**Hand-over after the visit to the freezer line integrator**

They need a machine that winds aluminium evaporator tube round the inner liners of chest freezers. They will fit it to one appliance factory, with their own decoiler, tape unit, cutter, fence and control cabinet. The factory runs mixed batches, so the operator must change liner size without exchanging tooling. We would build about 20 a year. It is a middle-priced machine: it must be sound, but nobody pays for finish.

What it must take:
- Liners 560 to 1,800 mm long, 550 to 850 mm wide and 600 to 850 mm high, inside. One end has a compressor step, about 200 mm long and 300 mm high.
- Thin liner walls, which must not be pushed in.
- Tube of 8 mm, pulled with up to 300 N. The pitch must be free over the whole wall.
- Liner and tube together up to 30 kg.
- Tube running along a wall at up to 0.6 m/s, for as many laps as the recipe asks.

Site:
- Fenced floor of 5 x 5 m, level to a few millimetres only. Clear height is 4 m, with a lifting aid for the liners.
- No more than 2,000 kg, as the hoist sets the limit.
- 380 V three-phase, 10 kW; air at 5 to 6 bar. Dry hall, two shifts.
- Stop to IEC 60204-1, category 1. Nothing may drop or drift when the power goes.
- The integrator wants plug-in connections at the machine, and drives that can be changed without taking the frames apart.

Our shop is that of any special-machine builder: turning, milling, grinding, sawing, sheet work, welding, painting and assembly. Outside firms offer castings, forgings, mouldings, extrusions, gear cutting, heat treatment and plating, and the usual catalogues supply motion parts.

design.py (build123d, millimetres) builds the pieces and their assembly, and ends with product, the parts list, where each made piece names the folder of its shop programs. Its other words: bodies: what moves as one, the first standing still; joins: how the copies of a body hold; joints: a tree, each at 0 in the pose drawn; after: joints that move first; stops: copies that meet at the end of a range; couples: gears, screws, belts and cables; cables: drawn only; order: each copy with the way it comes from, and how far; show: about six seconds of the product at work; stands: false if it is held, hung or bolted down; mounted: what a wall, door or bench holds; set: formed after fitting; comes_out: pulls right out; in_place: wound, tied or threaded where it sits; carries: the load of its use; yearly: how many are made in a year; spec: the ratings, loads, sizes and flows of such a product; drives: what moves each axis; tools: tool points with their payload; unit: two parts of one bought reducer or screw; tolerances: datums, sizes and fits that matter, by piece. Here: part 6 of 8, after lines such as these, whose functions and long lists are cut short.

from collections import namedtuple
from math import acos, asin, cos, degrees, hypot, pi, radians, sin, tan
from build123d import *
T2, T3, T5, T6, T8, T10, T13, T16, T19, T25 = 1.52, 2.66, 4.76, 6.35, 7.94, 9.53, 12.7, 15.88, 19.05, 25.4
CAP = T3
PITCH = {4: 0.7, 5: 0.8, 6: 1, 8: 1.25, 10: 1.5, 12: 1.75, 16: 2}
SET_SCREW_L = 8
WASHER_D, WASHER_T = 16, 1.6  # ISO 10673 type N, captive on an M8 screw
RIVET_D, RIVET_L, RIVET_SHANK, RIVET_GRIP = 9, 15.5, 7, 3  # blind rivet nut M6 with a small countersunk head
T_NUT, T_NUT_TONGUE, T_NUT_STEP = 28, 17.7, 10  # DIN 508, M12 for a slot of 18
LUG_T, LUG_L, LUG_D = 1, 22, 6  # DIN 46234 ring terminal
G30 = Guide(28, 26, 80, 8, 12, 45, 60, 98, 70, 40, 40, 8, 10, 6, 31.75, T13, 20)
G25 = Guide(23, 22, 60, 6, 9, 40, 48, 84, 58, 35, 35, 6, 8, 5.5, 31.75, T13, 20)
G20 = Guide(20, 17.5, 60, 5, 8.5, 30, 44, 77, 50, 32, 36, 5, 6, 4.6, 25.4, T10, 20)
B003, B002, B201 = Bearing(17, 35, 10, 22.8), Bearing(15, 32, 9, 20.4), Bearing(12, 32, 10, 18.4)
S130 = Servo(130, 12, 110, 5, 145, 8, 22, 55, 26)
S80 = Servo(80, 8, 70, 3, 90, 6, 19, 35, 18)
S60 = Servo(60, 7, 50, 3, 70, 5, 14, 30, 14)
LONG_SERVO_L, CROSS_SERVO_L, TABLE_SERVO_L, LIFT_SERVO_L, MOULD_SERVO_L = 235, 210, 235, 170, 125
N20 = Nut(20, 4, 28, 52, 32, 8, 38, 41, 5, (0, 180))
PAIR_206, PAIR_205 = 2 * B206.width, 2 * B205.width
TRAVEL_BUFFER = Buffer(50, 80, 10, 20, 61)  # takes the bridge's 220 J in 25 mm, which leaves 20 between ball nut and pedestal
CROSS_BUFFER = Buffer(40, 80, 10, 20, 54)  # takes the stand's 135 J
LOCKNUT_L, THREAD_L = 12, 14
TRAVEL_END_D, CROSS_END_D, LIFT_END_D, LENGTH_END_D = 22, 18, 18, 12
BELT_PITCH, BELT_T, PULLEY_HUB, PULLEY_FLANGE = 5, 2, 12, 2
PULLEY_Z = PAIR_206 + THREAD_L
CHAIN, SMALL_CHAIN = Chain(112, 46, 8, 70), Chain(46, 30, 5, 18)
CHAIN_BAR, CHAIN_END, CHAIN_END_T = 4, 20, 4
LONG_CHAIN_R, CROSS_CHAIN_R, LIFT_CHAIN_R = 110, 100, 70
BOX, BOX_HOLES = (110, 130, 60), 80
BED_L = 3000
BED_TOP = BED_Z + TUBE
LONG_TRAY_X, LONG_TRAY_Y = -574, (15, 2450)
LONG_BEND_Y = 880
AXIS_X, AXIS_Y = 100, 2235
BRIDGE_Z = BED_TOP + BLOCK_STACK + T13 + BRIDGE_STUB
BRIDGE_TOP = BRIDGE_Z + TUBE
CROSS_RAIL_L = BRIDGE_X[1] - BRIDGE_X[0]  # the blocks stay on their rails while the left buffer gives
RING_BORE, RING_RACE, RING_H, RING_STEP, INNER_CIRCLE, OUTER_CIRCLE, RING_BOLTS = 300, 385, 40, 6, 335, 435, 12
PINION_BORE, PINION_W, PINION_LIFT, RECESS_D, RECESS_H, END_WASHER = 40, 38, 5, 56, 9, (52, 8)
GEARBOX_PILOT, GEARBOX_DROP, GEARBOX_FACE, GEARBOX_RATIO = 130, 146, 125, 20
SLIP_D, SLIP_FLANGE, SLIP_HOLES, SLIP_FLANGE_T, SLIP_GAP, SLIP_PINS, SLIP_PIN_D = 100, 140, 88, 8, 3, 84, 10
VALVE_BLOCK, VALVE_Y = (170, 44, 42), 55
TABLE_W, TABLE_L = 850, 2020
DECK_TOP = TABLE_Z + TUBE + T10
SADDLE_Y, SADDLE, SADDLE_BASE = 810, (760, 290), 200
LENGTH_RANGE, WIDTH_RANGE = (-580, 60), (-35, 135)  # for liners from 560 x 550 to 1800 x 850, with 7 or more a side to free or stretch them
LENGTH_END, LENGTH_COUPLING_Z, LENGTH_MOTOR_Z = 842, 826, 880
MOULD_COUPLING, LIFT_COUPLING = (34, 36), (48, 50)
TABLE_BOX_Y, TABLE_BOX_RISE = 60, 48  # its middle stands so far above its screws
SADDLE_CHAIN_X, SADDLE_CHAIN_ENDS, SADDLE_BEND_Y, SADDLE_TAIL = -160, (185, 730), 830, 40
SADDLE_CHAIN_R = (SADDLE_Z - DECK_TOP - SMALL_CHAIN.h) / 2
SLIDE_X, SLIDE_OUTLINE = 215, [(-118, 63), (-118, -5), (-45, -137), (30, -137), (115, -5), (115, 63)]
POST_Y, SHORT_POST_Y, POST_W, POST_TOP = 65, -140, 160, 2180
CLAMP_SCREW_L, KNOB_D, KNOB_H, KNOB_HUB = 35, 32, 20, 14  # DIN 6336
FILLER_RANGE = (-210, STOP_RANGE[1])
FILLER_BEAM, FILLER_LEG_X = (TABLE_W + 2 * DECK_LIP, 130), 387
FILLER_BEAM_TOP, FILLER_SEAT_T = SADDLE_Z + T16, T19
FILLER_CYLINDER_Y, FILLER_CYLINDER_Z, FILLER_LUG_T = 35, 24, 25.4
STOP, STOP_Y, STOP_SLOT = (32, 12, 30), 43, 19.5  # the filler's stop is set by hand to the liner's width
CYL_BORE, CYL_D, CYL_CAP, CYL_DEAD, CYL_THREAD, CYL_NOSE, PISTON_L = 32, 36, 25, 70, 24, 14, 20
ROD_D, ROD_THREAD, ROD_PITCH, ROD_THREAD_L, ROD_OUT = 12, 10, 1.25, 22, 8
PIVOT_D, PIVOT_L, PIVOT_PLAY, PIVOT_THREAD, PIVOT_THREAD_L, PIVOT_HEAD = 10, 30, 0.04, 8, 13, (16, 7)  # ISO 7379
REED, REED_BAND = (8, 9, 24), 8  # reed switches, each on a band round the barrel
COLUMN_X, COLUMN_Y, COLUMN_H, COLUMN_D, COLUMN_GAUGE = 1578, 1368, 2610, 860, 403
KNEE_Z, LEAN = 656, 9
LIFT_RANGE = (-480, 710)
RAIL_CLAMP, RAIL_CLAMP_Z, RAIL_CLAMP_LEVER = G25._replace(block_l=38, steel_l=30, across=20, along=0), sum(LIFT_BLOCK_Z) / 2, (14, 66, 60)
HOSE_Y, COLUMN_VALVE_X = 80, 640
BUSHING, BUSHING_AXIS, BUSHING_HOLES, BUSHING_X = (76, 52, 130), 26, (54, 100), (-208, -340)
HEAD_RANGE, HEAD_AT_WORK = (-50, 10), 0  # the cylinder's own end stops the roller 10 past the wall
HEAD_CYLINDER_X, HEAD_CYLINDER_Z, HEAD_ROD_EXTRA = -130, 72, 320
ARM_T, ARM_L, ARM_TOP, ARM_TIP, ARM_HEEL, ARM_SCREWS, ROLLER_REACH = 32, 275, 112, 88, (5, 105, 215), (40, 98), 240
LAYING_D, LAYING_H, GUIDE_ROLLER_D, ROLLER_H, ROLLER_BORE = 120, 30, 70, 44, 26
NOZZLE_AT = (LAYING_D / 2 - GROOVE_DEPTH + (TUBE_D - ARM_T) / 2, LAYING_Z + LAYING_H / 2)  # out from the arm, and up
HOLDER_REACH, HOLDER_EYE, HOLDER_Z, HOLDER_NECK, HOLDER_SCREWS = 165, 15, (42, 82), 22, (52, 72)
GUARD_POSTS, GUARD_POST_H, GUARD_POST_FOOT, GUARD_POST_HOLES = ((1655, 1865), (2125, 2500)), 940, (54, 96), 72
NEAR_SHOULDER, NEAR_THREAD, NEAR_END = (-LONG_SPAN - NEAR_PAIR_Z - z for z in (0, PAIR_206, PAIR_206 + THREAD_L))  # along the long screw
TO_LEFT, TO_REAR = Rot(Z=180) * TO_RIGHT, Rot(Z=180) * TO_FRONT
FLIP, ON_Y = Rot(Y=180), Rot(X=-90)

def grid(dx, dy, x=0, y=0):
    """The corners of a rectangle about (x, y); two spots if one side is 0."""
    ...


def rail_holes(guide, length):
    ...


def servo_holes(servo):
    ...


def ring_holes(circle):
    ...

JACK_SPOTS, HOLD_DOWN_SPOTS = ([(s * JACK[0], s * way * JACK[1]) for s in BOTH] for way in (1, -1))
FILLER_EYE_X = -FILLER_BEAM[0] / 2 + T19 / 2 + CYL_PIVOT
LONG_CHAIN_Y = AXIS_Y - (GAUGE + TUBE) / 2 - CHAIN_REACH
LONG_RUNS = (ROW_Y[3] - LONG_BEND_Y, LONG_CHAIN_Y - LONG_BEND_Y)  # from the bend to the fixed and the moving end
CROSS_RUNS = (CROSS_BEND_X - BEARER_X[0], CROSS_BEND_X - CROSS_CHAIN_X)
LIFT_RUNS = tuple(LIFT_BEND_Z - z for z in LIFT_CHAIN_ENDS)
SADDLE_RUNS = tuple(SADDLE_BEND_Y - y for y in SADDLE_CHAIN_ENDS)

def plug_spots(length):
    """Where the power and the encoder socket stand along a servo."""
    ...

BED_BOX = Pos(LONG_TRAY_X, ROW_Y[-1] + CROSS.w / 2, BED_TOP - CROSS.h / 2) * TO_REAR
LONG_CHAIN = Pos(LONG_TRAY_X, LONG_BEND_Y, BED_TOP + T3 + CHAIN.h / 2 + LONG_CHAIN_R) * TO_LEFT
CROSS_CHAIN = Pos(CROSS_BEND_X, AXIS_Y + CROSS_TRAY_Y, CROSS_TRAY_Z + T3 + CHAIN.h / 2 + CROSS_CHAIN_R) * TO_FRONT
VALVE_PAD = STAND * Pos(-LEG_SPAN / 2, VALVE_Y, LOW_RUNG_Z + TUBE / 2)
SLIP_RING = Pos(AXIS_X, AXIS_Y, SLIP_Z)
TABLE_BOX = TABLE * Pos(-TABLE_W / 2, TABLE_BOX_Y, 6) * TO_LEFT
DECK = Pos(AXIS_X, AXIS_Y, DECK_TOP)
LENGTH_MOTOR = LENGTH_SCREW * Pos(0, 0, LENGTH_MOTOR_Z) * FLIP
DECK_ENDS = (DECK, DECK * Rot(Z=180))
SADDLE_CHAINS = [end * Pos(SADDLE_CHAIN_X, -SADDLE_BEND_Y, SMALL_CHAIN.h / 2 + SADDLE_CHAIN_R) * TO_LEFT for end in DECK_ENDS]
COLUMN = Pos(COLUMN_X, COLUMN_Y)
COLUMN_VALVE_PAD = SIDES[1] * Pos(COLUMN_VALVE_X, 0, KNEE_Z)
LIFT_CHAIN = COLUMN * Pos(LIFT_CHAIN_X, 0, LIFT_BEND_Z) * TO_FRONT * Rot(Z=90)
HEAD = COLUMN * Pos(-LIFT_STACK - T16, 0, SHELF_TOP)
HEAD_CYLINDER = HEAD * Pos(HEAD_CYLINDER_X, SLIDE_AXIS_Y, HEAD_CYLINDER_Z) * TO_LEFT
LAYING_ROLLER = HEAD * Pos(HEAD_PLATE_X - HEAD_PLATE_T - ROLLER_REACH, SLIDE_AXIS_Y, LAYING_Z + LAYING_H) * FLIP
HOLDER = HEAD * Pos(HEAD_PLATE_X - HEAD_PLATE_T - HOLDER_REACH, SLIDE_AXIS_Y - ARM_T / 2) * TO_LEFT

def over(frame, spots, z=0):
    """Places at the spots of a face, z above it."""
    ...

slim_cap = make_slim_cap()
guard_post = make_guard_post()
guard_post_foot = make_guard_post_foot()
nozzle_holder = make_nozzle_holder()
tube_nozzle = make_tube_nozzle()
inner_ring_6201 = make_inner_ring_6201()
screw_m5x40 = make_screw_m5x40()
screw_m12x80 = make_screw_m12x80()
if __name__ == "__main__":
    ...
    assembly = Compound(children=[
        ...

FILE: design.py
        LAYING_ROLLER * Pos(0, 0, LAYING_H - B201.width) * inner_ring_6201,  # Inner ring 6201-6
        LAYING_ROLLER * Pos(0, 0, LAYING_H) * screw_m12x80,  # Screw M12x80-3
        HOLDER * nozzle_holder,  # Nozzle holder-1
        HOLDER * Pos(*NOZZLE_AT) * FLIP * tube_nozzle,  # Tube nozzle-1
        *[at * screw_m5x40 for at in over(HOLDER * TO_LEFT, [(-z, T10 / 2) for z in HOLDER_SCREWS], ARM_T)],  # Screw M5x40
        # guard posts
        Pos(*GUARD_POSTS[0]) * guard_post_foot,  # Guard post foot-1
        Pos(*GUARD_POSTS[0], T10) * guard_post,  # Guard post-1
        Pos(*GUARD_POSTS[0], GUARD_POST_H - CAP) * slim_cap,  # Slim cap-3
        Pos(*GUARD_POSTS[1]) * guard_post_foot,  # Guard post foot-2
        Pos(*GUARD_POSTS[1], T10) * guard_post,  # Guard post-2
        Pos(*GUARD_POSTS[1], GUARD_POST_H - CAP) * slim_cap,  # Slim cap-4
    ])


# ---------------------------------------------------------------- product
def run(piece, first, last):
    return [f"{piece}-{k}" for k in range(first, last + 1)]


def thread(d, pitch, start, end, male=False):
    return {"male": male, "d": d, "pitch": pitch, "from": start, "to": end}


def block_threads(guide):
    return [thread(guide.tap, PITCH[guide.tap], (x, guide.height, z), (x, guide.height - guide.thread, z)) for x, z in grid(guide.across, guide.along)]


def hung_chain_threads():
    top = SADDLE_CHAIN_R + SMALL_CHAIN.h / 2
    return [thread(4, PITCH[4], (x, top, z), (x, top - CHAIN_END_T, z)) for x, z in grid(0, SMALL_CHAIN.holes, -SADDLE_RUNS[1])]


def set_thread(bore, z):
    return thread(6, 1, (0, bore / 2 + SET_SCREW_L, z), (0, bore / 2, z))

def rod_thread(travel, extra=0):
    shoulder = travel[1] - travel[0] + CYL_DEAD + CYL_NOSE + ROD_OUT + extra
    return thread(ROD_THREAD, ROD_PITCH, (0, 0, shoulder), (0, 0, shoulder + ROD_THREAD_L), True)


def spot(frame, x=0, y=0, z=0):
    return [round(v, 3) for v in (frame * Pos(x, y, z)).position]


def heading(frame, x=0, y=0, z=1):
    return [round(b - a, 2) for a, b in zip(spot(frame), spot(frame, x, y, z))]


def hinge(body, on, frame, z=0):
    return {"name": body, "type": "hinge", "on": on, "moves": body, "at": spot(frame, z=z), "axis": heading(frame)}


def slide(name, body, on, frame, axis, travel, **more):
    return {"name": name, "type": "slide", "on": on, "moves": body, "at": spot(frame), "axis": axis, "range": travel, **more}


def stops(joint, travel, low, high):
    return [{"joint": joint, "at": at, "between": pair} for at, pair in zip(travel, (low, high))]


def screw_couple(follows, drive, ratio, between):
    return {"follows": follows, "drive": drive, "ratio": ratio, "between": between, "unit": True}


def welds(piece, others):
    """MAG fillet welds."""
    return [[piece, other, "weld"] for other in others]


def put(copies, way, travel):
    return {"put": copies, "from": way, "travel": travel}


UP, DOWN, LEFT, RIGHT, FRONT, REAR = (0, 0, 1), (0, 0, -1), (-1, 0, 0), (1, 0, 0), (0, -1, 0), (0, 1, 0)
S235, C45, DC01, DX51D, ALUMINIUM = "mild steel S235", "steel C45", "steel DC01", "galvanised steel DX51D", "aluminium 6061-T6"
BLUE, YELLOW, BLACK, CREAM, BROWN = "#1c3f86 paint", "#f5a81c paint", "black paint", "#e8e0b8 plastic", "#5c4030 plastic"
STEEL, OXIDE, ZINC, ALU, CHROME = "steel", "blackened steel", "zinc steel", "aluminium", "chrome"
# Mould and head share one working room: for a full stroke of either, the other stands clear
HEAD_UP, TABLE_CLEAR = {"lift": LIFT_RANGE[1]}, {"cross travel": -300}
# The filler is drawn in while its stop is set, and stays so for liners too short to take it
FILLER_IN = {"filler": FILLER_RANGE[0]}
CAPPED_RAILS = [name for names, length in ((run("Long rail", 1, 4), BED_L), (run("Cross rail", 1, 2), CROSS_RAIL_L)) for name in names for _ in rail_holes(G30, length)]

# Cables and hoses
POWER, ENCODER, SUPPLY, SIGNAL, SWITCH, REED_LEAD, EARTH, AIR, HOSE, CONDUIT = 12, 8, 15, 6, 5, 3, 5, 10, 6, 36
JACKET, AIR_YELLOW, AIR_RED, PALE, GREEN_YELLOW = "black rubber", "yellow plastic", "red plastic", "light grey plastic", "green plastic"
LOWER_CONDUIT = [(-650, 1815, 292), (-850, 1825, 272), (-990, 1850, 288), (-1080, 1920, 292)]
UPPER_CONDUIT = [(-1090, 2020, 375), (-1020, 2070, 445), (-935, 2092, 452)]
CONDUIT_GAP = (-1125, 1975, 300)
DROP_X = -925
UNDER_Z, RISE_X = BRIDGE_Z - 12, -975
WORLD = Location()


def via(body, frame, *corners, bend=None):
    return [(body, Vector(spot(frame, *corner)), bend) for corner in corners]


def cable(d, finish, way):
    """Straight runs between the corners of a way, which are rounded to four diameters where the runs are long enough."""
    along = [b[1] - a[1] for a, b in zip(way, way[1:])]
    points = [(way[0][0], way[0][1], along[0])]
    for k, ((body, at, bend), before, after) in enumerate(zip(way[1:], along, along[1:])):
        # Two bends share a run; an end run gives nearly all its length to a bend that has no size of its own
        room = [(0.9 if n in (0, len(along) - 1) and not bend else 0.49) * along[n].length for n in (k, k + 1)]
        back = min(bend or 4 * d, *room)
        points += [(body, at - before.normalized() * back, before), (body, at + after.normalized() * back, after)]
    rounded = lambda vector: [round(v, 2) for v in vector]
    return {"d": d, "finish": finish, "through": [[body, rounded(at), rounded(to.normalized())] for body, at, to in points] + [[way[-1][0], rounded(way[-1][1])]]}


def round_bend(body, chain, r, lane):
    return via(body, chain, (r, -r, lane), (r, r, lane), bend=r)


def to_plug(body, motor, servo, length, plug):
    tip, z = servo.frame / 2 + servo.plug, plug_spots(length)[plug]
    return via(body, motor, (0, tip + 3.5 * servo.plug, z), (0, tip, z))


def from_bed_box(z, x):
    """Out of the box's side, and along the back of the bed."""
    y = spot(BED_BOX)[1] + 35
    return via("bed", WORLD, (LONG_TRAY_X + BOX[0] / 2, y, z), (x, y, z))


def past_drive_base(z, x, y):
    """On under the long drive's base, and forward over the cross members."""
    return from_bed_box(z, x) + via("bed", WORLD, (x, spot(BED_BOX)[1] + 35, BED_TOP + 25), (x, y, BED_TOP + 25))


def through_long_chain(lane, layer=0):
    """From the bed's box to the last link before the bridge."""
    r = LONG_CHAIN_R - layer
    return (via("bed", LONG_CHAIN, (LONG_BEND_Y - spot(BED_BOX, z=T10)[1], -r, lane), (-LONG_RUNS[0], -r, lane))
            + round_bend("bridge", LONG_CHAIN, r, lane) + via("bridge", LONG_CHAIN, (65 - LONG_RUNS[1], r, lane)))


def to_bridge(lane, layer=0):
    """On through the lower conduit."""
    return (through_long_chain(lane, layer) + via("bridge", LONG_CHAIN, (60 - LONG_RUNS[1], 25, lane / 3))
            + via("bridge", Pos(0, 0, lane / 4), *LOWER_CONDUIT, bend=4 * CONDUIT))


def under_bridge(lane, y, x):
    """On under the front beam, and behind it to the left as far as x."""
    down_x = spot(LONG_CHAIN, z=lane)[0]
    return through_long_chain(lane) + via("bridge", Pos(0, 0, UNDER_Z), (down_x, LONG_CHAIN_Y - 10), (down_x, y), (x, y))


def to_cross_tray(lane, layer=0):
    """On through the upper conduit, which ends at the mouth of the cross tray."""
    return to_bridge(lane, layer) + via("bridge", Pos(0, 0, lane / 4), CONDUIT_GAP, *UPPER_CONDUIT, bend=4 * CONDUIT)


def over_left_tie(lane, layer=0):
    """Down behind the tray's mouth, then side by side along the left tie, under the way of the nut bracket."""
    x, z = DROP_X + lane, BRIDGE_TOP + SWITCH + layer
    return to_cross_tray(lane, layer) + via("bridge", WORLD, (DROP_X, AXIS_Y - 90, z + 15), (x, AXIS_Y - 60, z), (x, AXIS_Y + 40, z))


def through_cross_chain(lane, layer=0):
    """On through the cross chain, which ends on the stand's low rung."""
    r = CROSS_CHAIN_R - layer
    return (via("bridge", CROSS_CHAIN, (-CROSS_RUNS[0] - 60, -r, lane), (-CROSS_RUNS[0], -r, lane))
            + round_bend("stand", CROSS_CHAIN, r, lane) + via("stand", CROSS_CHAIN, (-CROSS_RUNS[1] - 80, r, lane)))


def to_stand(lane, layer=0):
    return to_cross_tray(lane, layer) + through_cross_chain(lane, layer)


def under_to_stand(long_lane, cross_lane):
    """Under the bridge and its left tie, and up into the mouth of the cross tray."""
    _, y, z = spot(CROSS_CHAIN, 0, -CROSS_CHAIN_R, cross_lane)
    return under_bridge(long_lane, y, RISE_X) + via("bridge", WORLD, (RISE_X, y, z)) + through_cross_chain(cross_lane)


def up_to_slip_ring(x, y):
    return via("stand", SLIP_RING, (x, y, -260), (x, y, 0))


def to_earth(body, terminal):
    z = (LUG_D + LUG_T) / 2
    return via(body, terminal, (LUG_L + 45, 0, z), (LUG_L, 0, z))


def air_loop(port, size, y):
    """From the valve block out to the left, back into the stand, and up to the rotary union."""
    x, z = port, T10 + VALVE_BLOCK[2] / 2
    return via("stand", VALVE_PAD, (x, 8 - VALVE_BLOCK[1] / 2, z), (x, -130 - x, z), (-0.7 * size, -70, z - 20), (-size, -60, -60), (-0.85 * size, 0, -90),
               (-110, 45 + y, z), (150, 45 + y, z + 15), bend=70) + up_to_slip_ring(-13, y)


def from_slip_ring(frame, x, y):
    return via("table", frame, (x, y, -T10 - SLIP_GAP), (x, y, 24))


def to_length_servo(plug):
    x = 93 + 14 * plug
    return (from_slip_ring(DECK, 4 + 9 * plug, -17 + 5 * plug) + via("table", DECK, (x, -130, 5), (x, -LENGTH_END, 5))
            + to_plug("table", LENGTH_MOTOR * Rot(Z=90), S60, MOULD_SERVO_L, plug))


def to_width_servo(saddle, end, motor, plug):
    """Through the saddle's chain, and back under the saddle."""
    chain, r, lane = SADDLE_CHAINS[end], SADDLE_CHAIN_R, 8 - 16 * plug
    turn, back = -SADDLE_RUNS[1] - 70 + 12 * plug, SADDLE_CHAIN_X + T10 - plug_spots(MOULD_SERVO_L)[plug]
    return (from_slip_ring(DECK_ENDS[end], -16 + 9 * plug, -7 - 7 * plug) + via("table", chain, (-SADDLE_RUNS[0] - 90, -r, lane), (-SADDLE_RUNS[0], -r, lane))
            + round_bend(saddle, chain, r, lane) + via(saddle, chain, (turn, r, lane), (turn, -16, back))
            + to_plug(saddle, motor * Rot(Z=180), S60, MOULD_SERVO_L, plug))


def to_filler_port(x, k):
    y, z = FILLER_BEAM[1] / 2 + 7 + 7 * k, FILLER_BEAM_TOP + FILLER_CYLINDER_Z - DECK_TOP
    return from_slip_ring(DECK, -8 * k, 18) + via("table", DECK, (-90, y, 25), (-90, y, z), (x, y + 14, z), (x, FILLER_CYLINDER_Y + CYL_D / 2 + 8, z))


def from_filler_reed(z, k):
    """Along the filler's beam, and down into the input module."""
    x, y, up = FILLER_EYE_X + z, FILLER_BEAM[1] / 2 + 14 + 4 * k, FILLER_BEAM_TOP - DECK_TOP
    return (via("table", DECK, (x, FILLER_CYLINDER_Y + CYL_D / 2 + REED[1], up + FILLER_CYLINDER_Z), (x, y, up + 8), (-TABLE_W / 2 - 35, y, up + 8))
            + via("table", TABLE_BOX, (TABLE_BOX_Y - y, TABLE_BOX_RISE + BOX[1] / 2, 35)))


def from_column_box(y, x, z=0):
    """Out of the box's back, and forward along the far knee rung."""
    z += KNEE_Z + 14
    return via("bed", COLUMN, (COLUMN_D + T10, y, KNEE_Z + 14), (COLUMN_D - 130, y, z), (COLUMN_D - 220, 130 + y / 2, z), (x, 130 + y / 2, z))


def to_head_cylinder(lane, y, z, along):
    """Through the lift chain and the back plate's grommet, off its middle by y and z, to the far side of the barrel."""
    return (via("bed", LIFT_CHAIN, (-1200, -LIFT_CHAIN_R, lane), (-550, -LIFT_CHAIN_R, lane)) + round_bend("carriage", LIFT_CHAIN, LIFT_CHAIN_R, lane)
            + via("carriage", LIFT_CHAIN, (-LIFT_RUNS[1] - 80, LIFT_CHAIN_R, lane))
            + via("carriage", HEAD * Pos(0, HOSE_Y + y, z), (190, 0, -85), (170, 0, HEAD_CYLINDER_Z), (-40, 0, HEAD_CYLINDER_Z))
            + via("carriage", HEAD_CYLINDER * Rot(Z=90), (z, 70 + y, -25), (z, 70 + y, along), (0, CYL_D / 2 + 8, along)))


def from_column_valve(port):
    up = T10 + VALVE_BLOCK[2] / 2
    return via("bed", COLUMN_VALVE_PAD, (port, 8 - VALVE_BLOCK[1] / 2, up), (port, -110, up))


SHOW_CLOSED = {"mould length": -300, "front width": WIDTH_RANGE[0], "rear width": WIDTH_RANGE[0], **FILLER_IN}
SHOW_START, SHOW_CLIMB, SHOW_GAP, SHOW_STEP = -200, 100, 7, 10


def at_corner(corner, turn, lift):
    """The axes that bring a corner of the mould to the laying roller."""
    x, y, _ = spot(Rot(Z=turn), *corner)
    roller = spot(LAYING_ROLLER)
    return {"cross travel": round(roller[0] - HEAD_AT_WORK - LAYING_D / 2 - SHOW_GAP - AXIS_X - x), "long travel": round(roller[1] - AXIS_Y - y), "table": turn, "lift": lift}


def winding():
    """The mould closes to take the liner, spreads in it, goes once round under the roller, and comes home."""
    half, front, rear = SLIDE_X + POST_W / 2 + T5, POST_Y - SADDLE_Y, SADDLE_Y - SHORT_POST_Y
    corners = [(half, front), (-half, front), (-half, rear), (half, rear)]
    head_in = {"head slide": HEAD_RANGE[0]}
    steps = [{"move": {**SHOW_CLOSED, **head_in}, "seconds": 0.6},
             {"move": {**dict.fromkeys(SHOW_CLOSED, 0), **at_corner(corners[-1], 0, SHOW_START)}, "seconds": 1},
             {"move": {"head slide": HEAD_AT_WORK}, "seconds": 0.2}]
    for side, corner in enumerate(corners):
        lift = SHOW_START + SHOW_CLIMB * (side + 1)
        steps.append({"move": at_corner(corner, 90 * side, lift), "seconds": 0.3 if side % 2 else 0.7})
        steps += [{"move": at_corner(corner, 90 * side + turn, lift), "seconds": 0.08, "steady": True} for turn in range(SHOW_STEP, 91, SHOW_STEP)]
    return steps + [{"move": head_in, "seconds": 0.2}, {"move": dict.fromkeys(["cross travel", "long travel", "lift"], 0), "seconds": 0.9},
                    {"move": {"head slide": 0}, "seconds": 0.2}]


product = {
    "name": "Freezer liner tube winding machine",
    "yearly": 20,
    "pieces": {
        "Floor plate": {"folder": "floor_plate", "material": S235, "finish": BLUE},
        "Foot stub": {"folder": "foot_stub", "material": S235, "finish": BLUE},
        "Foot plate": {"folder": "foot_plate", "material": S235, "finish": BLUE, "threads": [thread(12, 1.75, (x, y, T16), (x, y, 0)) for x, y in JACK_SPOTS]},
        "Bed beam": {"folder": "bed_beam", "material": S235, "finish": BLUE},
        "Tube cap": {"folder": "tube_cap", "material": S235, "finish": BLUE},
        "Left cross member": {"folder": "left_cross_member", "material": S235, "finish": BLUE},
        "Middle cross member": {"folder": "middle_cross_member", "material": S235, "finish": BLUE},
        "Screw bearer": {"folder": "screw_bearer", "material": S235, "finish": BLUE},
        "Right cross member": {"folder": "right_cross_member", "material": S235, "finish": BLUE},
        "Long rail seat": {"folder": "long_rail_seat", "material": S235, "finish": BLUE},
        "Pedestal pad": {"folder": "pedestal_pad", "material": S235, "finish": BLUE},
        "Drive base": {"folder": "drive_base", "material": S235, "finish": BLUE},
        "Mounting pad": {"folder": "mounting_pad", "material": S235, "finish": BLUE},
        "Long tray": {"folder": "long_tray", "material": DC01, "finish": YELLOW},
        "Trunking": {"folder": "trunking", "material": DX51D, "finish": ZINC},
        "Trunking lid": {"folder": "trunking_lid", "material": DX51D, "finish": ZINC},
        "Pedestal shim": {"folder": "pedestal_shim", "material": DC01, "finish": OXIDE},
        "Pedestal base": {"folder": "pedestal_base", "material": S235, "finish": BLACK},
        "Pedestal": {"folder": "pedestal", "material": S235, "finish": BLACK},
        "Cross pedestal": {"folder": "cross_pedestal", "material": S235, "finish": BLACK},
        "Pedestal rib": {"folder": "pedestal_rib", "material": S235, "finish": BLACK},
        "Travel housing": {"folder": "travel_housing", "material": C45, "finish": OXIDE},
        "Travel retainer": {"folder": "travel_retainer", "material": S235, "finish": OXIDE},
        "Cross housing": {"folder": "cross_housing", "material": C45, "finish": OXIDE},
        "Cross retainer": {"folder": "lift_retainer", "material": S235, "finish": OXIDE},
        "Travel nut bracket": {"folder": "travel_nut_bracket", "material": C45, "finish": OXIDE},
        "Cross nut bracket": {"folder": "cross_nut_bracket", "material": C45, "finish": OXIDE},
        "Travel nut shim": {"folder": "travel_nut_shim", "material": DC01, "finish": OXIDE},
        "Motor foot": {"folder": "motor_foot", "material": S235, "finish": BLACK},
        "Motor plate": {"folder": "motor_plate", "material": S235, "finish": BLACK},
        "Belt guard": {"folder": "belt_guard", "material": DC01, "finish": BLACK},
        "Inner guard end": {"folder": "inner_guard_end", "material": DC01, "finish": BLACK},
        "Cross guard end": {"folder": "cross_guard_end", "material": DC01, "finish": BLACK},
        "Outer guard end": {"folder": "outer_guard_end", "material": DC01, "finish": BLACK},
        "Block plate": {"folder": "block_plate", "material": C45, "finish": OXIDE},
        "Block shim": {"folder": "block_shim", "material": DC01, "finish": OXIDE},
        "Block pad": {"folder": "block_pad", "material": S235, "finish": BLUE},
        "Bridge stub": {"folder": "bridge_stub", "material": S235, "finish": BLUE},
        "Bridge beam": {"folder": "bridge_beam", "material": S235, "finish": BLUE},
        "Bridge tie": {"folder": "bridge_tie", "material": S235, "finish": BLUE},
        "Tray bearer": {"folder": "tray_bearer", "material": S235, "finish": BLUE},
        "Tray stool": {"folder": "tray_stool", "material": S235, "finish": BLUE},
        "Cross pedestal pad": {"folder": "cross_pedestal_pad", "material": S235, "finish": BLUE},
        "Outrigger": {"folder": "outrigger", "material": S235, "finish": BLUE},
        "Cross rail seat": {"folder": "cross_rail_seat", "material": S235, "finish": BLUE},
        "Nut plate": {"folder": "nut_plate", "material": S235, "finish": BLACK},
        "Nut gusset": {"folder": "nut_gusset", "material": S235, "finish": BLACK},
        "Chain lug": {"folder": "chain_lug", "material": S235, "finish": BLUE},
        "Cross tray": {"folder": "cross_tray", "material": DC01, "finish": YELLOW},
        "Tray stay": {"folder": "tray_stay", "material": DC01, "finish": BLACK},
        "Stand leg": {"folder": "stand_leg", "material": S235, "finish": BLUE},
        "Stand top rung": {"folder": "stand_top_rung", "material": S235, "finish": BLUE},
        "Stand side rung": {"folder": "bridge_tie", "material": S235, "finish": BLUE},
        "Stand middle rung": {"folder": "stand_middle_rung", "material": S235, "finish": BLUE},
        "Stand gusset": {"folder": "stand_gusset", "material": S235, "finish": BLUE},
        "Stand top plate": {"folder": "stand_top_plate", "material": S235, "finish": BLUE},
        "Pinion": {"folder": "pinion", "material": "alloy steel 42CrMo4", "finish": STEEL},
        "Pinion guard": {"folder": "pinion_guard", "material": DC01, "finish": BLUE},
        "End washer": {"folder": "end_washer", "material": S235, "finish": OXIDE},
        "Hub plate": {"folder": "hub_plate", "material": S235, "finish": YELLOW},
        "Home flag": {"folder": "home_flag", "material": S235, "finish": YELLOW},
        "Table side tube": {"folder": "table_side_tube", "material": S235, "finish": YELLOW},
        "Table cross tube": {"folder": "table_cross_tube", "material": S235, "finish": YELLOW},
        "Table cap": {"folder": "tube_cap", "material": S235, "finish": YELLOW},
        "Table pad": {"folder": "mounting_pad", "material": S235, "finish": YELLOW},
        "Deck": {"folder": "deck", "material": S235, "finish": YELLOW},
        "Riser tab": {"folder": "riser_tab", "material": S235, "finish": BLACK},
        "Riser": {"folder": "riser", "material": S235, "finish": BLACK},
        "Riser cap": {"folder": "riser_cap", "material": S235, "finish": BLACK},
        "Length rail seat": {"folder": "length_rail_seat", "material": S235, "finish": BLACK},
        "Length housing": {"folder": "length_housing", "material": C45, "finish": OXIDE},
        "Length motor mount": {"folder": "length_motor_mount", "material": C45, "finish": OXIDE},
        "Length nut bracket": {"folder": "length_nut_bracket", "material": C45, "finish": OXIDE},
        "Length guard": {"folder": "length_guard", "material": DC01, "finish": BLACK},
        "Motor hood": {"folder": "motor_hood", "material": DC01, "finish": BLACK},
        "Hood end": {"folder": "hood_end", "material": DC01, "finish": BLACK},
        "Saddle": {"folder": "saddle", "material": S235, "finish": ZINC},
        "Belt cover": {"folder": "belt_cover", "material": DC01, "finish": BLACK},
        "Cover end": {"folder": "cover_end", "material": DC01, "finish": BLACK},
        "Pulley guard": {"folder": "pulley_guard", "material": DC01, "finish": BLACK},
        "Pulley guard cheek": {"folder": "pulley_guard_cheek", "material": DC01, "finish": BLACK},
        "Switch flag": {"folder": "switch_flag", "material": S235, "finish": ZINC},
        "Width rail seat": {"folder": "width_rail_seat", "material": S235, "finish": OXIDE},
        "Short rail seat": {"folder": "short_rail_seat", "material": S235, "finish": OXIDE},
        "Width housing": {"folder": "width_housing", "material": C45, "finish": OXIDE},
        "Width nut bracket": {"folder": "width_nut_bracket", "material": C45, "finish": OXIDE},
        "Width motor plate": {"folder": "width_motor_plate", "material": S235, "finish": OXIDE},
        "Slide plate": {"folder": "slide_plate", "material": S235, "finish": OXIDE},
        "Mirrored slide plate": {"folder": "mirrored_slide_plate", "material": S235, "finish": OXIDE},
        "Packer": {"folder": "packer", "material": ALUMINIUM, "finish": BLACK},
        "Front post foot": {"folder": "front_post_foot", "material": S235, "finish": BLACK},
        "Outer post tube": {"folder": "outer_post_tube", "material": S235, "finish": YELLOW},
        "Inner post tube": {"folder": "inner_post_tube", "material": S235, "finish": YELLOW},
        "Post rung": {"folder": "post_rung", "material": S235, "finish": YELLOW},
        "Post sill": {"folder": "post_sill", "material": S235, "finish": YELLOW},
        "Post cap": {"folder": "post_cap", "material": S235, "finish": YELLOW},
        "Facing": {"folder": "facing", "material": ALUMINIUM, "finish": ALU},
        "Rear post foot": {"folder": "rear_post_foot", "material": S235, "finish": YELLOW},
        "Left rear post": {"folder": "left_rear_post", "material": S235, "finish": YELLOW},
        "Right rear post": {"folder": "right_rear_post", "material": S235, "finish": YELLOW},
        "Left short post": {"folder": "left_short_post", "material": S235, "finish": YELLOW},
        "Right short post": {"folder": "right_short_post", "material": S235, "finish": YELLOW},
        "Post rib": {"folder": "post_rib", "material": S235, "finish": YELLOW},
        "Short facing": {"folder": "short_facing", "material": ALUMINIUM, "finish": ALU},
        "Step plate": {"folder": "step_plate", "material": ALUMINIUM, "finish": ALU},
        "Tube clamp": {"folder": "tube_clamp", "material": S235, "finish": YELLOW},
        "Filler leg": {"folder": "filler_leg", "material": S235, "finish": BLACK},
        "Filler beam": {"folder": "filler_beam", "material": S235, "finish": BLACK},
        "Filler stop": {"folder": "filler_stop", "material": C45, "finish": OXIDE, "threads": [thread(12, 1.75, (0, 0, STOP[2]), (0, 0, 0))]},
        "Filler cylinder eye": {"folder": "filler_cylinder_eye", "material": S235, "finish": BLACK},
        "Filler rail seat": {"folder": "filler_rail_seat", "material": S235, "finish": BLACK},
        "Liner rest": {"folder": "liner_rest", "material": "phenolic laminate", "finish": BROWN},
        "Filler plate": {"folder": "filler_plate", "material": S235, "finish": YELLOW},
        "Filler lug": {"folder": "filler_lug", "material": S235, "finish": YELLOW},
        "Filler upright": {"folder": "filler_upright", "material": S235, "finish": YELLOW},
        "Filler rung": {"folder": "filler_rung", "material": S235, "finish": YELLOW},
        "Slim cap": {"folder": "slim_cap", "material": S235, "finish": YELLOW},
        "Column pad": {"folder": "column_pad", "material": S235, "finish": BLUE},
        "Column upright": {"folder": "column_upright", "material": S235, "finish": BLUE},
        "Column leg": {"folder": "column_leg", "material": S235, "finish": BLUE},
        "Column strut": {"folder": "column_strut", "material": S235, "finish": BLUE},
        "Column base rung": {"folder": "column_base_rung", "material": S235, "finish": BLUE},
        "Column lower rung": {"folder": "column_lower_rung", "material": S235, "finish": BLUE},
        "Column upper rung": {"folder": "column_upper_rung", "material": S235, "finish": BLUE},
        "Column top rung": {"folder": "column_top_rung", "material": S235, "finish": BLUE},
        "Column cross rung": {"folder": "column_cross_rung", "material": S235, "finish": BLUE},
        "Column front rung": {"folder": "column_front_rung", "material": S235, "finish": BLUE},
        "Lift rail seat": {"folder": "lift_rail_seat", "material": S235, "finish": BLUE},
        "Lower bearing plate": {"folder": "lower_bearing_plate", "material": S235, "finish": BLACK},
        "Upper bearing plate": {"folder": "upper_bearing_plate", "material": S235, "finish": BLACK},
        "Stop lug": {"folder": "stop_lug", "material": S235, "finish": BLUE},
        "Chain stub": {"folder": "chain_stub", "material": S235, "finish": BLUE},
        "Chain hanger": {"folder": "chain_hanger", "material": S235, "finish": BLUE},
        "Lift housing": {"folder": "lift_housing", "material": C45, "finish": OXIDE},
        "Lift housing shim": {"folder": "lift_housing_shim", "material": DC01, "finish": OXIDE},
        "Lift retainer": {"folder": "lift_retainer", "material": S235, "finish": OXIDE},
        "Lift motor mount": {"folder": "lift_motor_mount", "material": C45, "finish": BLUE},
        "Lift nut bracket": {"folder": "lift_nut_bracket", "material": C45, "finish": OXIDE},
        "Lift nut shim": {"folder": "lift_nut_shim", "material": DC01, "finish": OXIDE},
        "Lift guard": {"folder": "lift_guard", "material": DC01, "finish": BLACK},
        "Guard post": {"folder": "guard_post", "material": S235, "finish": YELLOW},
        "Guard post foot": {"folder": "guard_post_foot", "material": S235, "finish": YELLOW},
        "Back plate": {"folder": "back_plate", "material": S235, "finish": BLUE},
        "Shelf": {"folder": "shelf", "material": S235, "finish": BLUE},
        "Shelf gusset": {"folder": "shelf_gusset", "material": S235, "finish": BLUE},
        "Head cylinder eye": {"folder": "head_cylinder_eye", "material": S235, "finish": BLUE},
        "Bank plate": {"folder": "bank_plate", "material": S235, "finish": BLUE},
        "Setting lug": {"folder": "setting_lug", "material": S235, "finish": BLUE},
        "Entry bush": {"folder": "entry_bush", "material": "acetal (POM)", "finish": CREAM},
        "Chain arm": {"folder": "chain_arm", "material": S235, "finish": BLUE},
        "Chain plate": {"folder": "chain_plate", "material": S235, "finish": BLUE},
        "Fixed roll bar": {"folder": "fixed_roll_bar", "material": C45, "finish": OXIDE},
        "Pressure roll bar": {"folder": "pressure_roll_bar", "material": C45, "finish": OXIDE},
        "Roll spacer": {"folder": "roll_spacer", "material": C45, "finish": OXIDE},
        "Roller spacer": {"folder": "roller_spacer", "material": C45, "finish": OXIDE},
        "Short roller spacer": {"folder": "short_roller_spacer", "material": C45, "finish": OXIDE},
        "Guide roller": {"folder": "guide_roller", "material": "acetal (POM)", "finish": CREAM},
        "Laying roller": {"folder": "laying_roller", "material": "acetal (POM)", "finish": CREAM},
        "Guide rod": {"folder": "guide_rod", "material": "hardened shaft steel", "finish": CHROME},
        "Head plate": {"folder": "head_plate", "material": ALUMINIUM, "finish": ALU},
        "Roller arm": {"folder": "roller_arm", "material": ALUMINIUM, "finish": BLACK},
        "Nozzle holder": {"folder": "nozzle_holder", "material": S235, "finish": OXIDE},
        "Tube nozzle": {"folder": "tube_nozzle", "material": "acetal (POM)", "finish": "white plastic"},
        "Long rail": {"bought": "profile rail guide HGH30, sealed", "finish": STEEL, "grams": 13400},
        "Cross rail": {"bought": "profile rail guide HGH30, sealed", "finish": STEEL, "grams": 8940},
        "Rail cap": {"bought": "hole cap C8 for size 30 profile rails", "finish": "#86a386 plastic", "grams": 0.5, "material": "acetal (POM)"},
        "Block 30": {"bought": "profile rail guide HGH30, sealed", "finish": OXIDE, "grams": 880, "threads": block_threads(G30)},
        "Lift rail": {"bought": "profile rail guide HGH25, sealed", "finish": STEEL, "grams": 4750},
        "Block 25": {"bought": "profile rail guide HGH25, sealed", "finish": OXIDE, "grams": 510, "threads": block_threads(G25)},
        "Rail clamp": {"bought": "hand clamp for profile rail HGH25, 1200 N, with lever", "finish": OXIDE, "grams": 430, "threads": block_threads(RAIL_CLAMP)},
        "Length rail": {"bought": "profile rail guide HGH20, sealed", "finish": STEEL, "grams": 4460},
        "Width rail": {"bought": "profile rail guide HGH20, sealed", "finish": STEEL, "grams": 1680},
        "Filler rail": {"bought": "profile rail guide HGH20, sealed", "finish": STEEL, "grams": 1150},
        "Block 20": {"bought": "profile rail guide HGH20, sealed", "finish": "#8a2430 plastic", "grams": 300, "threads": block_threads(G20)},
        "Long screw": {"bought": "ball screw 40 x 40, ends machined", "finish": STEEL, "grams": 23000,
                       "threads": [thread(30, 1.5, (0, 0, PAIR_206), (0, 0, PULLEY_Z), True), thread(30, 1.5, (0, 0, NEAR_THREAD), (0, 0, NEAR_END), True)]},
        "Travel nut": {"bought": "ball screw 40 x 40, ends machined", "finish": STEEL, "grams": 1700},
        "Cross screw": {"bought": "ball screw 32 x 40, ends machined", "finish": STEEL, "grams": 8400, "threads": [thread(25, 1.5, (0, 0, PAIR_205), (0, 0, PULLEY_Z), True)]},
        "Cross nut": {"bought": "ball screw 32 x 40, ends machined", "finish": STEEL, "grams": 1400},
        "Lift screw": {"bought": "ball screw 32 x 10, ends machined", "finish": STEEL, "grams": 10200, "threads": [thread(25, 1.5, (0, 0, PAIR_205), (0, 0, PAIR_205 + THREAD_L), True)]},
        "Lift nut": {"bought": "ball screw 32 x 10, ends machined", "finish": STEEL, "grams": 900},
        "Length screw": {"bought": "lead screw Tr24 x 5, right and left hand, with bronze nuts", "finish": STEEL, "grams": 5000},
        "Length nut": {"bought": "lead screw Tr24 x 5, right and left hand, with bronze nuts", "finish": "bronze", "grams": 250},
        "Width screw": {"bought": "lead screw Tr20 x 4, right and left hand, with bronze nuts", "finish": STEEL, "grams": 1550},
        "Width nut": {"bought": "lead screw Tr20 x 4, right and left hand, with bronze nuts", "finish": "bronze", "grams": 160},
        "Inner ring 7206": {"bought": "angular contact ball bearing 7206 B 2RS", "finish": STEEL, "grams": 70},
        "Outer ring 7206": {"bought": "angular contact ball bearing 7206 B 2RS", "finish": OXIDE, "grams": 130},
        "Inner ring 7205": {"bought": "angular contact ball bearing 7205 B 2RS", "finish": STEEL, "grams": 45},
        "Outer ring 7205": {"bought": "angular contact ball bearing 7205 B 2RS", "finish": STEEL, "grams": 85},
        "Inner ring 6205": {"bought": "BEARING 6205"},
        "Outer ring 6205": {"bought": "BEARING 6205"},
        "Inner ring 6003": {"bought": "BEARING 6003"},
        "Outer ring 6003": {"bought": "BEARING 6003"},
        "Inner ring 6002": {"bought": "BEARING 6002"},
        "Outer ring 6002": {"bought": "BEARING 6002"},
        "Inner ring 6201": {"bought": "BEARING 6201"},
        "Outer ring 6201": {"bought": "BEARING 6201"},
        "Circlip 25": {"bought": "circlip DIN 471 25 x 1.2", "finish": OXIDE, "grams": 2, "material": "spring steel"},
        "Locknut M30": {"bought": "self-locking slotted nut GUK M30 x 1.5", "finish": OXIDE, "grams": 70, "threads": [thread(30, 1.5, (0, 0, 0), (0, 0, LOCKNUT_L))]},
        "Locknut M25": {"bought": "self-locking slotted nut GUK M25 x 1.5", "finish": OXIDE, "grams": 60, "threads": [thread(25, 1.5, (0, 0, 0), (0, 0, LOCKNUT_L))]},
        "Long servo stator": {"bought": "servo motor 400 V 2 kW, 9.5 N m, 2000 rpm, 24 V brake, absolute encoder", "finish": BLACK, "grams": 7500},
        "Long servo rotor": {"bought": "servo motor 400 V 2 kW, 9.5 N m, 2000 rpm, 24 V brake, absolute encoder", "finish": STEEL, "grams": 2900},
        "Cross servo stator": {"bought": "servo motor 400 V 1.5 kW, 7.2 N m, 2000 rpm, 24 V brake, absolute encoder", "finish": BLACK, "grams": 6700},
        "Cross servo rotor": {"bought": "servo motor 400 V 1.5 kW, 7.2 N m, 2000 rpm, 24 V brake, absolute encoder", "finish": STEEL, "grams": 2500},
        "Table servo stator": {"bought": "servo motor 400 V 2 kW, 9.5 N m, 2000 rpm, 24 V brake, absolute encoder", "finish": BLACK, "grams": 7500},
        "Table servo rotor": {"bought": "servo motor 400 V 2 kW, 9.5 N m, 2000 rpm, 24 V brake, absolute encoder", "finish": STEEL, "grams": 2900},
        "Lift servo stator": {"bought": "servo motor 400 V 750 W, 2.4 N m, 3000 rpm, 24 V brake 3.2 N m, absolute encoder", "finish": BLACK, "grams": 2900},
        "Lift servo rotor": {"bought": "servo motor 400 V 750 W, 2.4 N m, 3000 rpm, 24 V brake 3.2 N m, absolute encoder", "finish": STEEL, "grams": 900},
        "Mould servo stator": {"bought": "servo motor 48 V 400 W, 1.27 N m, built-in driver, absolute encoder", "finish": BLACK, "grams": 1200},
        "Mould servo rotor": {"bought": "servo motor 48 V 400 W, 1.27 N m, built-in driver, absolute encoder", "finish": STEEL, "grams": 400},
        "Screw pulley": {"bought": "timing pulley 48-5MGT-25, bore 22", "finish": ALU, "grams": 360, "threads": [set_thread(TRAVEL_END_D, PULLEY_HUB / 2)]},
        "Cross pulley": {"bought": "timing pulley 48-5MGT-25, bore 18", "finish": ALU, "grams": 370, "threads": [set_thread(CROSS_END_D, PULLEY_HUB / 2)]},
        "Motor pulley": {"bought": "timing pulley 24-5MGT-25, bore 22", "finish": STEEL, "grams": 220, "threads": [set_thread(S130.shaft, PULLEY_HUB / 2)]},
        "Travel belt": {"bought": "timing belt 450-5MGT-25, high torque", "finish": "black rubber", "grams": 45},
        "Width screw pulley": {"bought": "timing pulley 24-5M-09, bore 20", "finish": STEEL, "grams": 140, "threads": [set_thread(N20.d, PULLEY_HUB / 2)]},
        "Width motor pulley": {"bought": "timing pulley 24-5M-09, bore 14", "finish": STEEL, "grams": 150, "threads": [set_thread(S60.shaft, PULLEY_HUB / 2)]},
        "Width belt": {"bought": "timing belt HTD 425-5M-09", "finish": "black rubber", "grams": 10},
        "Length coupling": {"bought": "bellows coupling 34 x 36, bores 12 and 14, keyed", "finish": ALU, "grams": 70, "threads": [set_thread(LENGTH_END_D, 6), set_thread(S60.shaft, MOULD_COUPLING[1] - 6)]},
        "Lift coupling": {"bought": "bellows coupling 48 x 50, bores 18 and 19, keyed", "finish": ALU, "grams": 180, "threads": [set_thread(LIFT_END_D, 6), set_thread(S80.shaft, LIFT_COUPLING[1] - 6)]},
        "Buffer": {"bought": "polyurethane buffer 20 x 40 with M6 stud", "finish": "black rubber", "grams": 20, "threads": [thread(6, 1, (0, 0, 0), (0, 0, -10), True)]},
        "Travel buffer": {"bought": "polyurethane buffer 50 x 80 with M10 stud, 250 J", "finish": "black rubber", "grams": 230, "threads": [thread(10, 1.5, (0, 0, 0), (0, 0, -TRAVEL_BUFFER.stud), True)]},
        "Cross buffer": {"bought": "polyurethane buffer 40 x 80 with M10 stud, 160 J", "finish": "black rubber", "grams": 150, "threads": [thread(10, 1.5, (0, 0, 0), (0, 0, -CROSS_BUFFER.stud), True)]},
        "Slewing inner ring": {"bought": "slewing ring bearing 300 x 488, module 4, 120 teeth, sealed", "finish": OXIDE, "grams": 13500},
        "Slewing gear ring": {"bought": "slewing ring bearing 300 x 488, module 4, 120 teeth, sealed", "finish": OXIDE, "grams": 19000, "threads": [thread(12, 1.75, (x, y, RING_STEP + RING_H), (x, y, RING_STEP)) for x, y in ring_holes(OUTER_CIRCLE)]},
        "Gearbox case": {"bought": "right-angle bevel planetary gearbox 20:1, size 170", "finish": "#2c3f6e paint", "grams": 29000, "threads": [thread(8, 1.25, (x, GEARBOX_FACE, z - GEARBOX_DROP), (x, GEARBOX_FACE - 14, z - GEARBOX_DROP)) for x, z in servo_holes(S130)]},
        "Gearbox output": {"bought": "right-angle bevel planetary gearbox 20:1, size 170", "finish": STEEL, "grams": 4500, "threads": [thread(10, 1.5, (0, 0, T13 + PINION_LIFT + PINION_W - RECESS_H - 1), (0, 0, T13 + PINION_LIFT + 4))]},
        "Gearbox input": {"bought": "right-angle bevel planetary gearbox 20:1, size 170", "finish": STEEL, "grams": 900},
        "Slip ring stator": {"bought": "slip ring, 12 circuits 30 A, with two air passages", "finish": ALU, "grams": 2200},
        "Slip ring rotor": {"bought": "slip ring, 12 circuits 30 A, with two air passages", "finish": ALU, "grams": 1300},
        "Long chain end": {"bought": "drag chain 28 x 96, R110, 2.9 m, with end brackets", "finish": "black plastic", "grams": 550},
        "Long chain": {"bought": "drag chain 28 x 96, R110, 2.9 m, with end brackets", "finish": "black plastic", "grams": 4050},
        "Cross chain end": {"bought": "drag chain 28 x 96, R100, 2.1 m, with end brackets", "finish": "black plastic", "grams": 1250},
        "Cross chain": {"bought": "drag chain 28 x 96, R100, 2.1 m, with end brackets", "finish": "black plastic", "grams": 2100},
        "Lift chain end": {"bought": "drag chain 28 x 96, R70, 1 m, with end brackets", "finish": "black plastic", "grams": 450},
        "Lift chain": {"bought": "drag chain 28 x 96, R70, 1 m, with end brackets", "finish": "black plastic", "grams": 1150},

        "Saddle chain end": {"bought": "drag chain 12 x 36, R45, 1 m, with steel end brackets", "finish": "black plastic", "grams": 350},
        "Saddle chain": {"bought": "drag chain 12 x 36, R45, 1 m, with steel end brackets", "finish": "black plastic", "grams": 180, "threads": hung_chain_threads()},
        "Proximity switch": {"bought": "inductive proximity switch 24 V, 40 mm square, range 15 mm, with lead and plug", "finish": "dark grey plastic", "grams": 110},
        "Connector box": {"bought": "connector box IP65, 400 V 32 A, with keyed sockets, air coupling, earth bar and cable glands", "finish": "dark grey paint", "grams": 900},
        "Input module": {"bought": "bus input module IP67, 24 V, CANopen, with cable glands", "finish": "dark grey plastic", "grams": 450},
        "Valve block": {"bought": "solenoid valve block 24 V, 5/3, G1/8, 8 bar, with regulator and throttles", "finish": ALU, "grams": 700},
        "Filler cylinder": {"bought": "air cylinder MAL 32 x 335, pivot tail, with two 24 V reed switches", "finish": ALU, "grams": 620},
        "Filler piston rod": {"bought": "air cylinder MAL 32 x 335, pivot tail, with two 24 V reed switches", "finish": CHROME, "grams": 420, "threads": [rod_thread(FILLER_RANGE)]},
        "Head cylinder": {"bought": "air cylinder MAL 32 x 60, pivot tail, rod 320 longer, with two 24 V reed switches", "finish": ALU, "grams": 420},
        "Head piston rod": {"bought": "air cylinder MAL 32 x 60, pivot tail, rod 320 longer, with two 24 V reed switches", "finish": CHROME, "grams": 460, "threads": [rod_thread(HEAD_RANGE, HEAD_ROD_EXTRA)]},
        "Linear bushing": {"bought": "twin linear ball bushing block for a 1 inch shaft", "finish": ALU, "grams": 1200, "threads": [thread(8, 1.25, (x, -BUSHING_AXIS, z), (x, 18 - BUSHING_AXIS, z)) for x, z in grid(*BUSHING_HOLES)]},
        "Roll hub": {"bought": "U-groove track roller bearing 8 x 30 x 14, hardened", "finish": STEEL, "grams": 10},
        "Straightener roll": {"bought": "U-groove track roller bearing 8 x 30 x 14, hardened", "finish": STEEL, "grams": 45},
        "Deck grommet": {"bought": "cable grommet for a 54 mm hole", "finish": "black rubber", "grams": 9, "material": "rubber EPDM"},
        "Lead grommet": {"bought": "cable grommet for an 18 mm hole", "finish": "black rubber", "grams": 3, "material": "rubber EPDM"},
        "Hose grommet": {"bought": "cable grommet for a 24 mm hole", "finish": "black rubber", "grams": 5, "material": "rubber EPDM"},
        "Earth terminal": {"bought": "earth ring terminal DIN 46234 M6, 6 mm2", "finish": ZINC, "grams": 3, "material": "copper"},
        "Rivet nut": {"bought": "blind rivet nut M6, small countersunk head", "finish": ZINC, "grams": 4, "threads": [thread(6, 1, (0, 0, -RIVET_SHANK), (0, 0, -RIVET_L))], "set": True},
        "Slot nut": {"bought": "T-slot nut DIN 508 M12 x 18", "finish": OXIDE, "grams": 55, "threads": [thread(12, 1.75, (0, 0, T_NUT_STEP), (0, 0, -T_NUT_STEP))]},
        "Jack screw": {"bought": "ISO4017 M12x60", "finish": BLUE},
        "Jack nut": {"bought": "ISO4032 M12", "finish": BLUE},
        "Clamp screw": {"bought": "star knob screw DIN 6336 M8 x 35", "finish": "black plastic", "grams": 25, "threads": [thread(8, 1.25, (0, 0, 0), (0, 0, -CLAMP_SCREW_L), True)]},
        "Pivot screw": {"bought": "shoulder screw ISO 7379, shoulder 10 x 30", "finish": OXIDE, "grams": 33,
                        "threads": [thread(PIVOT_THREAD, PITCH[PIVOT_THREAD], (0, 0, -PIVOT_L), (0, 0, -PIVOT_L - PIVOT_THREAD_L), True)]},
        "Setting screw": {"bought": "ISO4017 M6x25"},
        "Setting nut": {"bought": "ISO4032 M6"},
        "Short dowel": {"bought": "ISO2338 8x24"},
        "Long dowel": {"bought": "ISO2338 8x55"},
        "Set screw": {"bought": "ISO4026 M6x8"},
        "Button screw M5x10": {"bought": "ISO7380 M5x10"},
        "Button screw M6x16": {"bought": "ISO7380 M6x16"},
        "Screw M4x25": {"bought": "ISO4762 M4x25"},
        "Screw M5x16": {"bought": "ISO4762 M5x16"},
        "Screw M5x20": {"bought": "ISO4762 M5x20"},
        "Screw M5x30": {"bought": "ISO4762 M5x30"},
        "Screw M5x40": {"bought": "ISO4762 M5x40"},
        "Screw M5x50": {"bought": "ISO4762 M5x50"},
        "Screw M6x8": {"bought": "ISO4762 M6x8"},
        "Screw M6x10": {"bought": "ISO4762 M6x10"},
        "Screw M6x16": {"bought": "ISO4762 M6x16"},
        "Screw M6x20": {"bought": "ISO4762 M6x20"},
        "Screw M6x25": {"bought": "ISO4762 M6x25"},
        "Screw M6x30": {"bought": "ISO4762 M6x30"},
        "Screw M8x16": {"bought": "ISO4762 M8x16"},
        "Washer screw M8x20": {"bought": "socket head screw M8 x 20 with captive washer, ISO 10644", "finish": OXIDE, "grams": 15,
                               "threads": [thread(8, PITCH[8], (0, 0, -WASHER_T), (0, 0, -20), True)]},
        "Screw M8x20": {"bought": "ISO4762 M8x20"},
        "Screw M8x25": {"bought": "ISO4762 M8x25"},
        "Screw M8x35": {"bought": "ISO4762 M8x35"},
        "Screw M8x40": {"bought": "ISO4762 M8x40"},
        "Screw M8x50": {"bought": "ISO4762 M8x50"},
        "Screw M10x25": {"bought": "ISO4762 M10x25"},
        "Screw M10x30": {"bought": "ISO4762 M10x30"},
        "Screw M10x35": {"bought": "ISO4762 M10x35"},
        "Screw M10x40": {"bought": "ISO4762 M10x40"},
        "Screw M10x45": {"bought": "ISO4762 M10x45"},
        "Screw M10x60": {"bought": "ISO4762 M10x60"},
        "Screw M12x35": {"bought": "ISO4762 M12x35"},
        "Screw M12x40": {"bought": "ISO4762 M12x40"},
        "Screw M12x50": {"bought": "ISO4762 M12x50"},
        "Screw M12x80": {"bought": "ISO4762 M12x80"},
        "Sunk screw M6x12": {"bought": "ISO10642 M6x12"},
        "Sunk screw M6x20": {"bought": "ISO10642 M6x20"},
        "Sunk screw M10x25": {"bought": "ISO10642 M10x25"},
    },
    "bodies": {
        "bed": [],
        "bridge": [*run("Block 30", 1, 8), *run("Block plate", 1, 8), *run("Screw M8x16", 1, 32), "Travel nut-1", "Travel nut bracket-1",
            *run("Screw M8x25", 153, 208), *run("Block shim", 1, 8), "Travel nut shim-1", *run("Block pad", 1, 8),
            *run("Bridge stub", 1, 8), "Bridge beam-1", "Bridge beam-2", *run("Bridge tie", 1, 3), *run("Tray bearer", 1, 3),
            *run("Tray stool", 1, 3), "Mounting pad-2", "Travel buffer-2",
            "Outrigger-1", "Outrigger-2", *run("Tube cap", 9, 14), "Cross rail seat-1", "Cross rail seat-2", "Cross pedestal pad-1",
            "Drive base-2", "Nut plate-1", "Nut gusset-1", "Nut gusset-2", "Chain lug-1", *run("Screw M10x25", 5, 44), "Long chain-1", "Sunk screw M6x12-1",
            "Sunk screw M6x12-2", "Cross rail-1", "Cross rail-2", *run("Rail cap", 153, 202), *run("Rivet nut", 12, 17), "Cross tray-1",
            *run("Button screw M6x16", 10, 13), *run("Proximity switch", 2, 4), *run("Screw M5x20", 5, 10), "Pedestal shim-2",
            "Cross housing-1", "Cross buffer-1", "Cross buffer-2", "Outer ring 7205-1", "Outer ring 7205-2", "Cross retainer-1",
            *run("Screw M6x16", 5, 8), "Pedestal base-2", "Cross pedestal-1", "Pedestal rib-4", "Pedestal rib-5", "Outer ring 6205-1", *run("Screw M12x35", 5, 8),
            "Motor foot-2", "Motor plate-2", "Cross servo stator-1", *run("Screw M8x20", 5, 8), *run("Washer screw M8x20", 5, 8), "Travel belt-2",
            "Belt guard-2", "Cross guard end-1", "Outer guard end-2", "Button screw M5x10-3", "Button screw M5x10-4", "Earth terminal-2",
            *run("Screw M6x10", 2, 4), "Tray stay-1", "Cross chain end-1", "Sunk screw M6x20-3", "Sunk screw M6x20-4"],
        "first lid": ["Trunking lid-1"],
        "second lid": ["Trunking lid-2"],
        "long screw": ["Long screw-1", *run("Inner ring 7206", 1, 4), "Locknut M30-1", "Locknut M30-2", "Screw pulley-1", "Set screw-1"],
        "long rotor": ["Long servo rotor-1", "Motor pulley-1", "Set screw-2"],
        "stand": [*run("Block 30", 9, 12), *run("Block plate", 9, 12), *run("Screw M8x16", 33, 48), "Cross nut-1", "Cross nut bracket-1",
            *run("Screw M8x25", 209, 218), *run("Block shim", 9, 12), "Travel nut shim-2", *run("Block pad", 9, 12),
            *run("Stand leg", 1, 4), *run("Stand side rung", 1, 4), "Stand middle rung-1", "Stand middle rung-2",
            *run("Stand gusset", 1, 4), "Nut plate-2", "Nut gusset-3", "Nut gusset-4", "Chain lug-2", "Mounting pad-3", "Stand top rung-1", "Stand top rung-2",
            "Stand top plate-1", "Pinion guard-1", *run("Short dowel", 1, 4), "Gearbox case-1", *run("Screw M10x30", 1, 4),
            "Table servo stator-1", "Valve block-1", *run("Screw M5x20", 11, 14), "Earth terminal-3", "Screw M6x10-5", "Lead grommet-1",
            *run("Screw M10x25", 45, 64), "Cross chain-1", "Sunk screw M6x12-3", "Sunk screw M6x12-4", "Slewing inner ring-1",
            *run("Screw M12x40", 1, 12), "Proximity switch-5", "Slip ring stator-1", *run("Screw M6x16", 9, 12)],
        "cross screw": ["Cross screw-1", "Inner ring 7205-1", "Inner ring 7205-2", "Locknut M25-1", "Cross pulley-1", "Set screw-3",
            "Inner ring 6205-1", "Circlip 25-1"],
        "cross rotor": ["Cross servo rotor-1", "Motor pulley-2", "Set screw-4"],
        "pinion": ["Gearbox output-1", "Pinion-1", "End washer-1", "Sunk screw M10x25-1"],
        "table rotor": ["Gearbox input-1", "Table servo rotor-1"],
        "table": ["Slewing gear ring-1", "Short dowel-5", "Short dowel-6", "Hub plate-1", *run("Table cross tube", 1, 6), "Table side tube-1",
            "Table side tube-2", *run("Table cap", 1, 4), "Home flag-1", "Table pad-1", "Deck-1", "Deck grommet-1",
            *run("Screw M12x35", 9, 20), "Slip ring rotor-1", "Input module-1", *run("Screw M5x20", 15, 22), *run("Riser tab", 1, 14),
            "Riser-1", "Riser-2", *run("Riser cap", 1, 4), "Length rail seat-1", "Length rail seat-2", *run("Screw M8x16", 49, 76),
            "Length rail-1", "Length rail-2", *run("Screw M5x16", 1, 68), *run("Screw M5x16", 73, 76), *run("Proximity switch", 6, 8),
            "Saddle chain end-1", "Saddle chain end-2", *run("Sunk screw M6x12", 5, 8),
            "Screw M6x8-1", "Screw M6x8-2", "Outer ring 6003-1", "Outer ring 6003-2", "Length housing-1",
            "Length housing-2", *run("Screw M8x25", 219, 224), "Length motor mount-1", "Mould servo stator-1", "Length guard-1",
            "Motor hood-1", "Hood end-1", *run("Button screw M5x10", 5, 8), "Filler leg-1", "Filler leg-2", "Filler beam-1",
            "Filler cylinder eye-1", "Filler cylinder-1", "Pivot screw-1", "Liner rest-1", "Screw M8x35-1", "Screw M8x35-2", "Filler rail seat-1",
            "Filler rail-1", *run("Screw M5x16", 173, 181)],
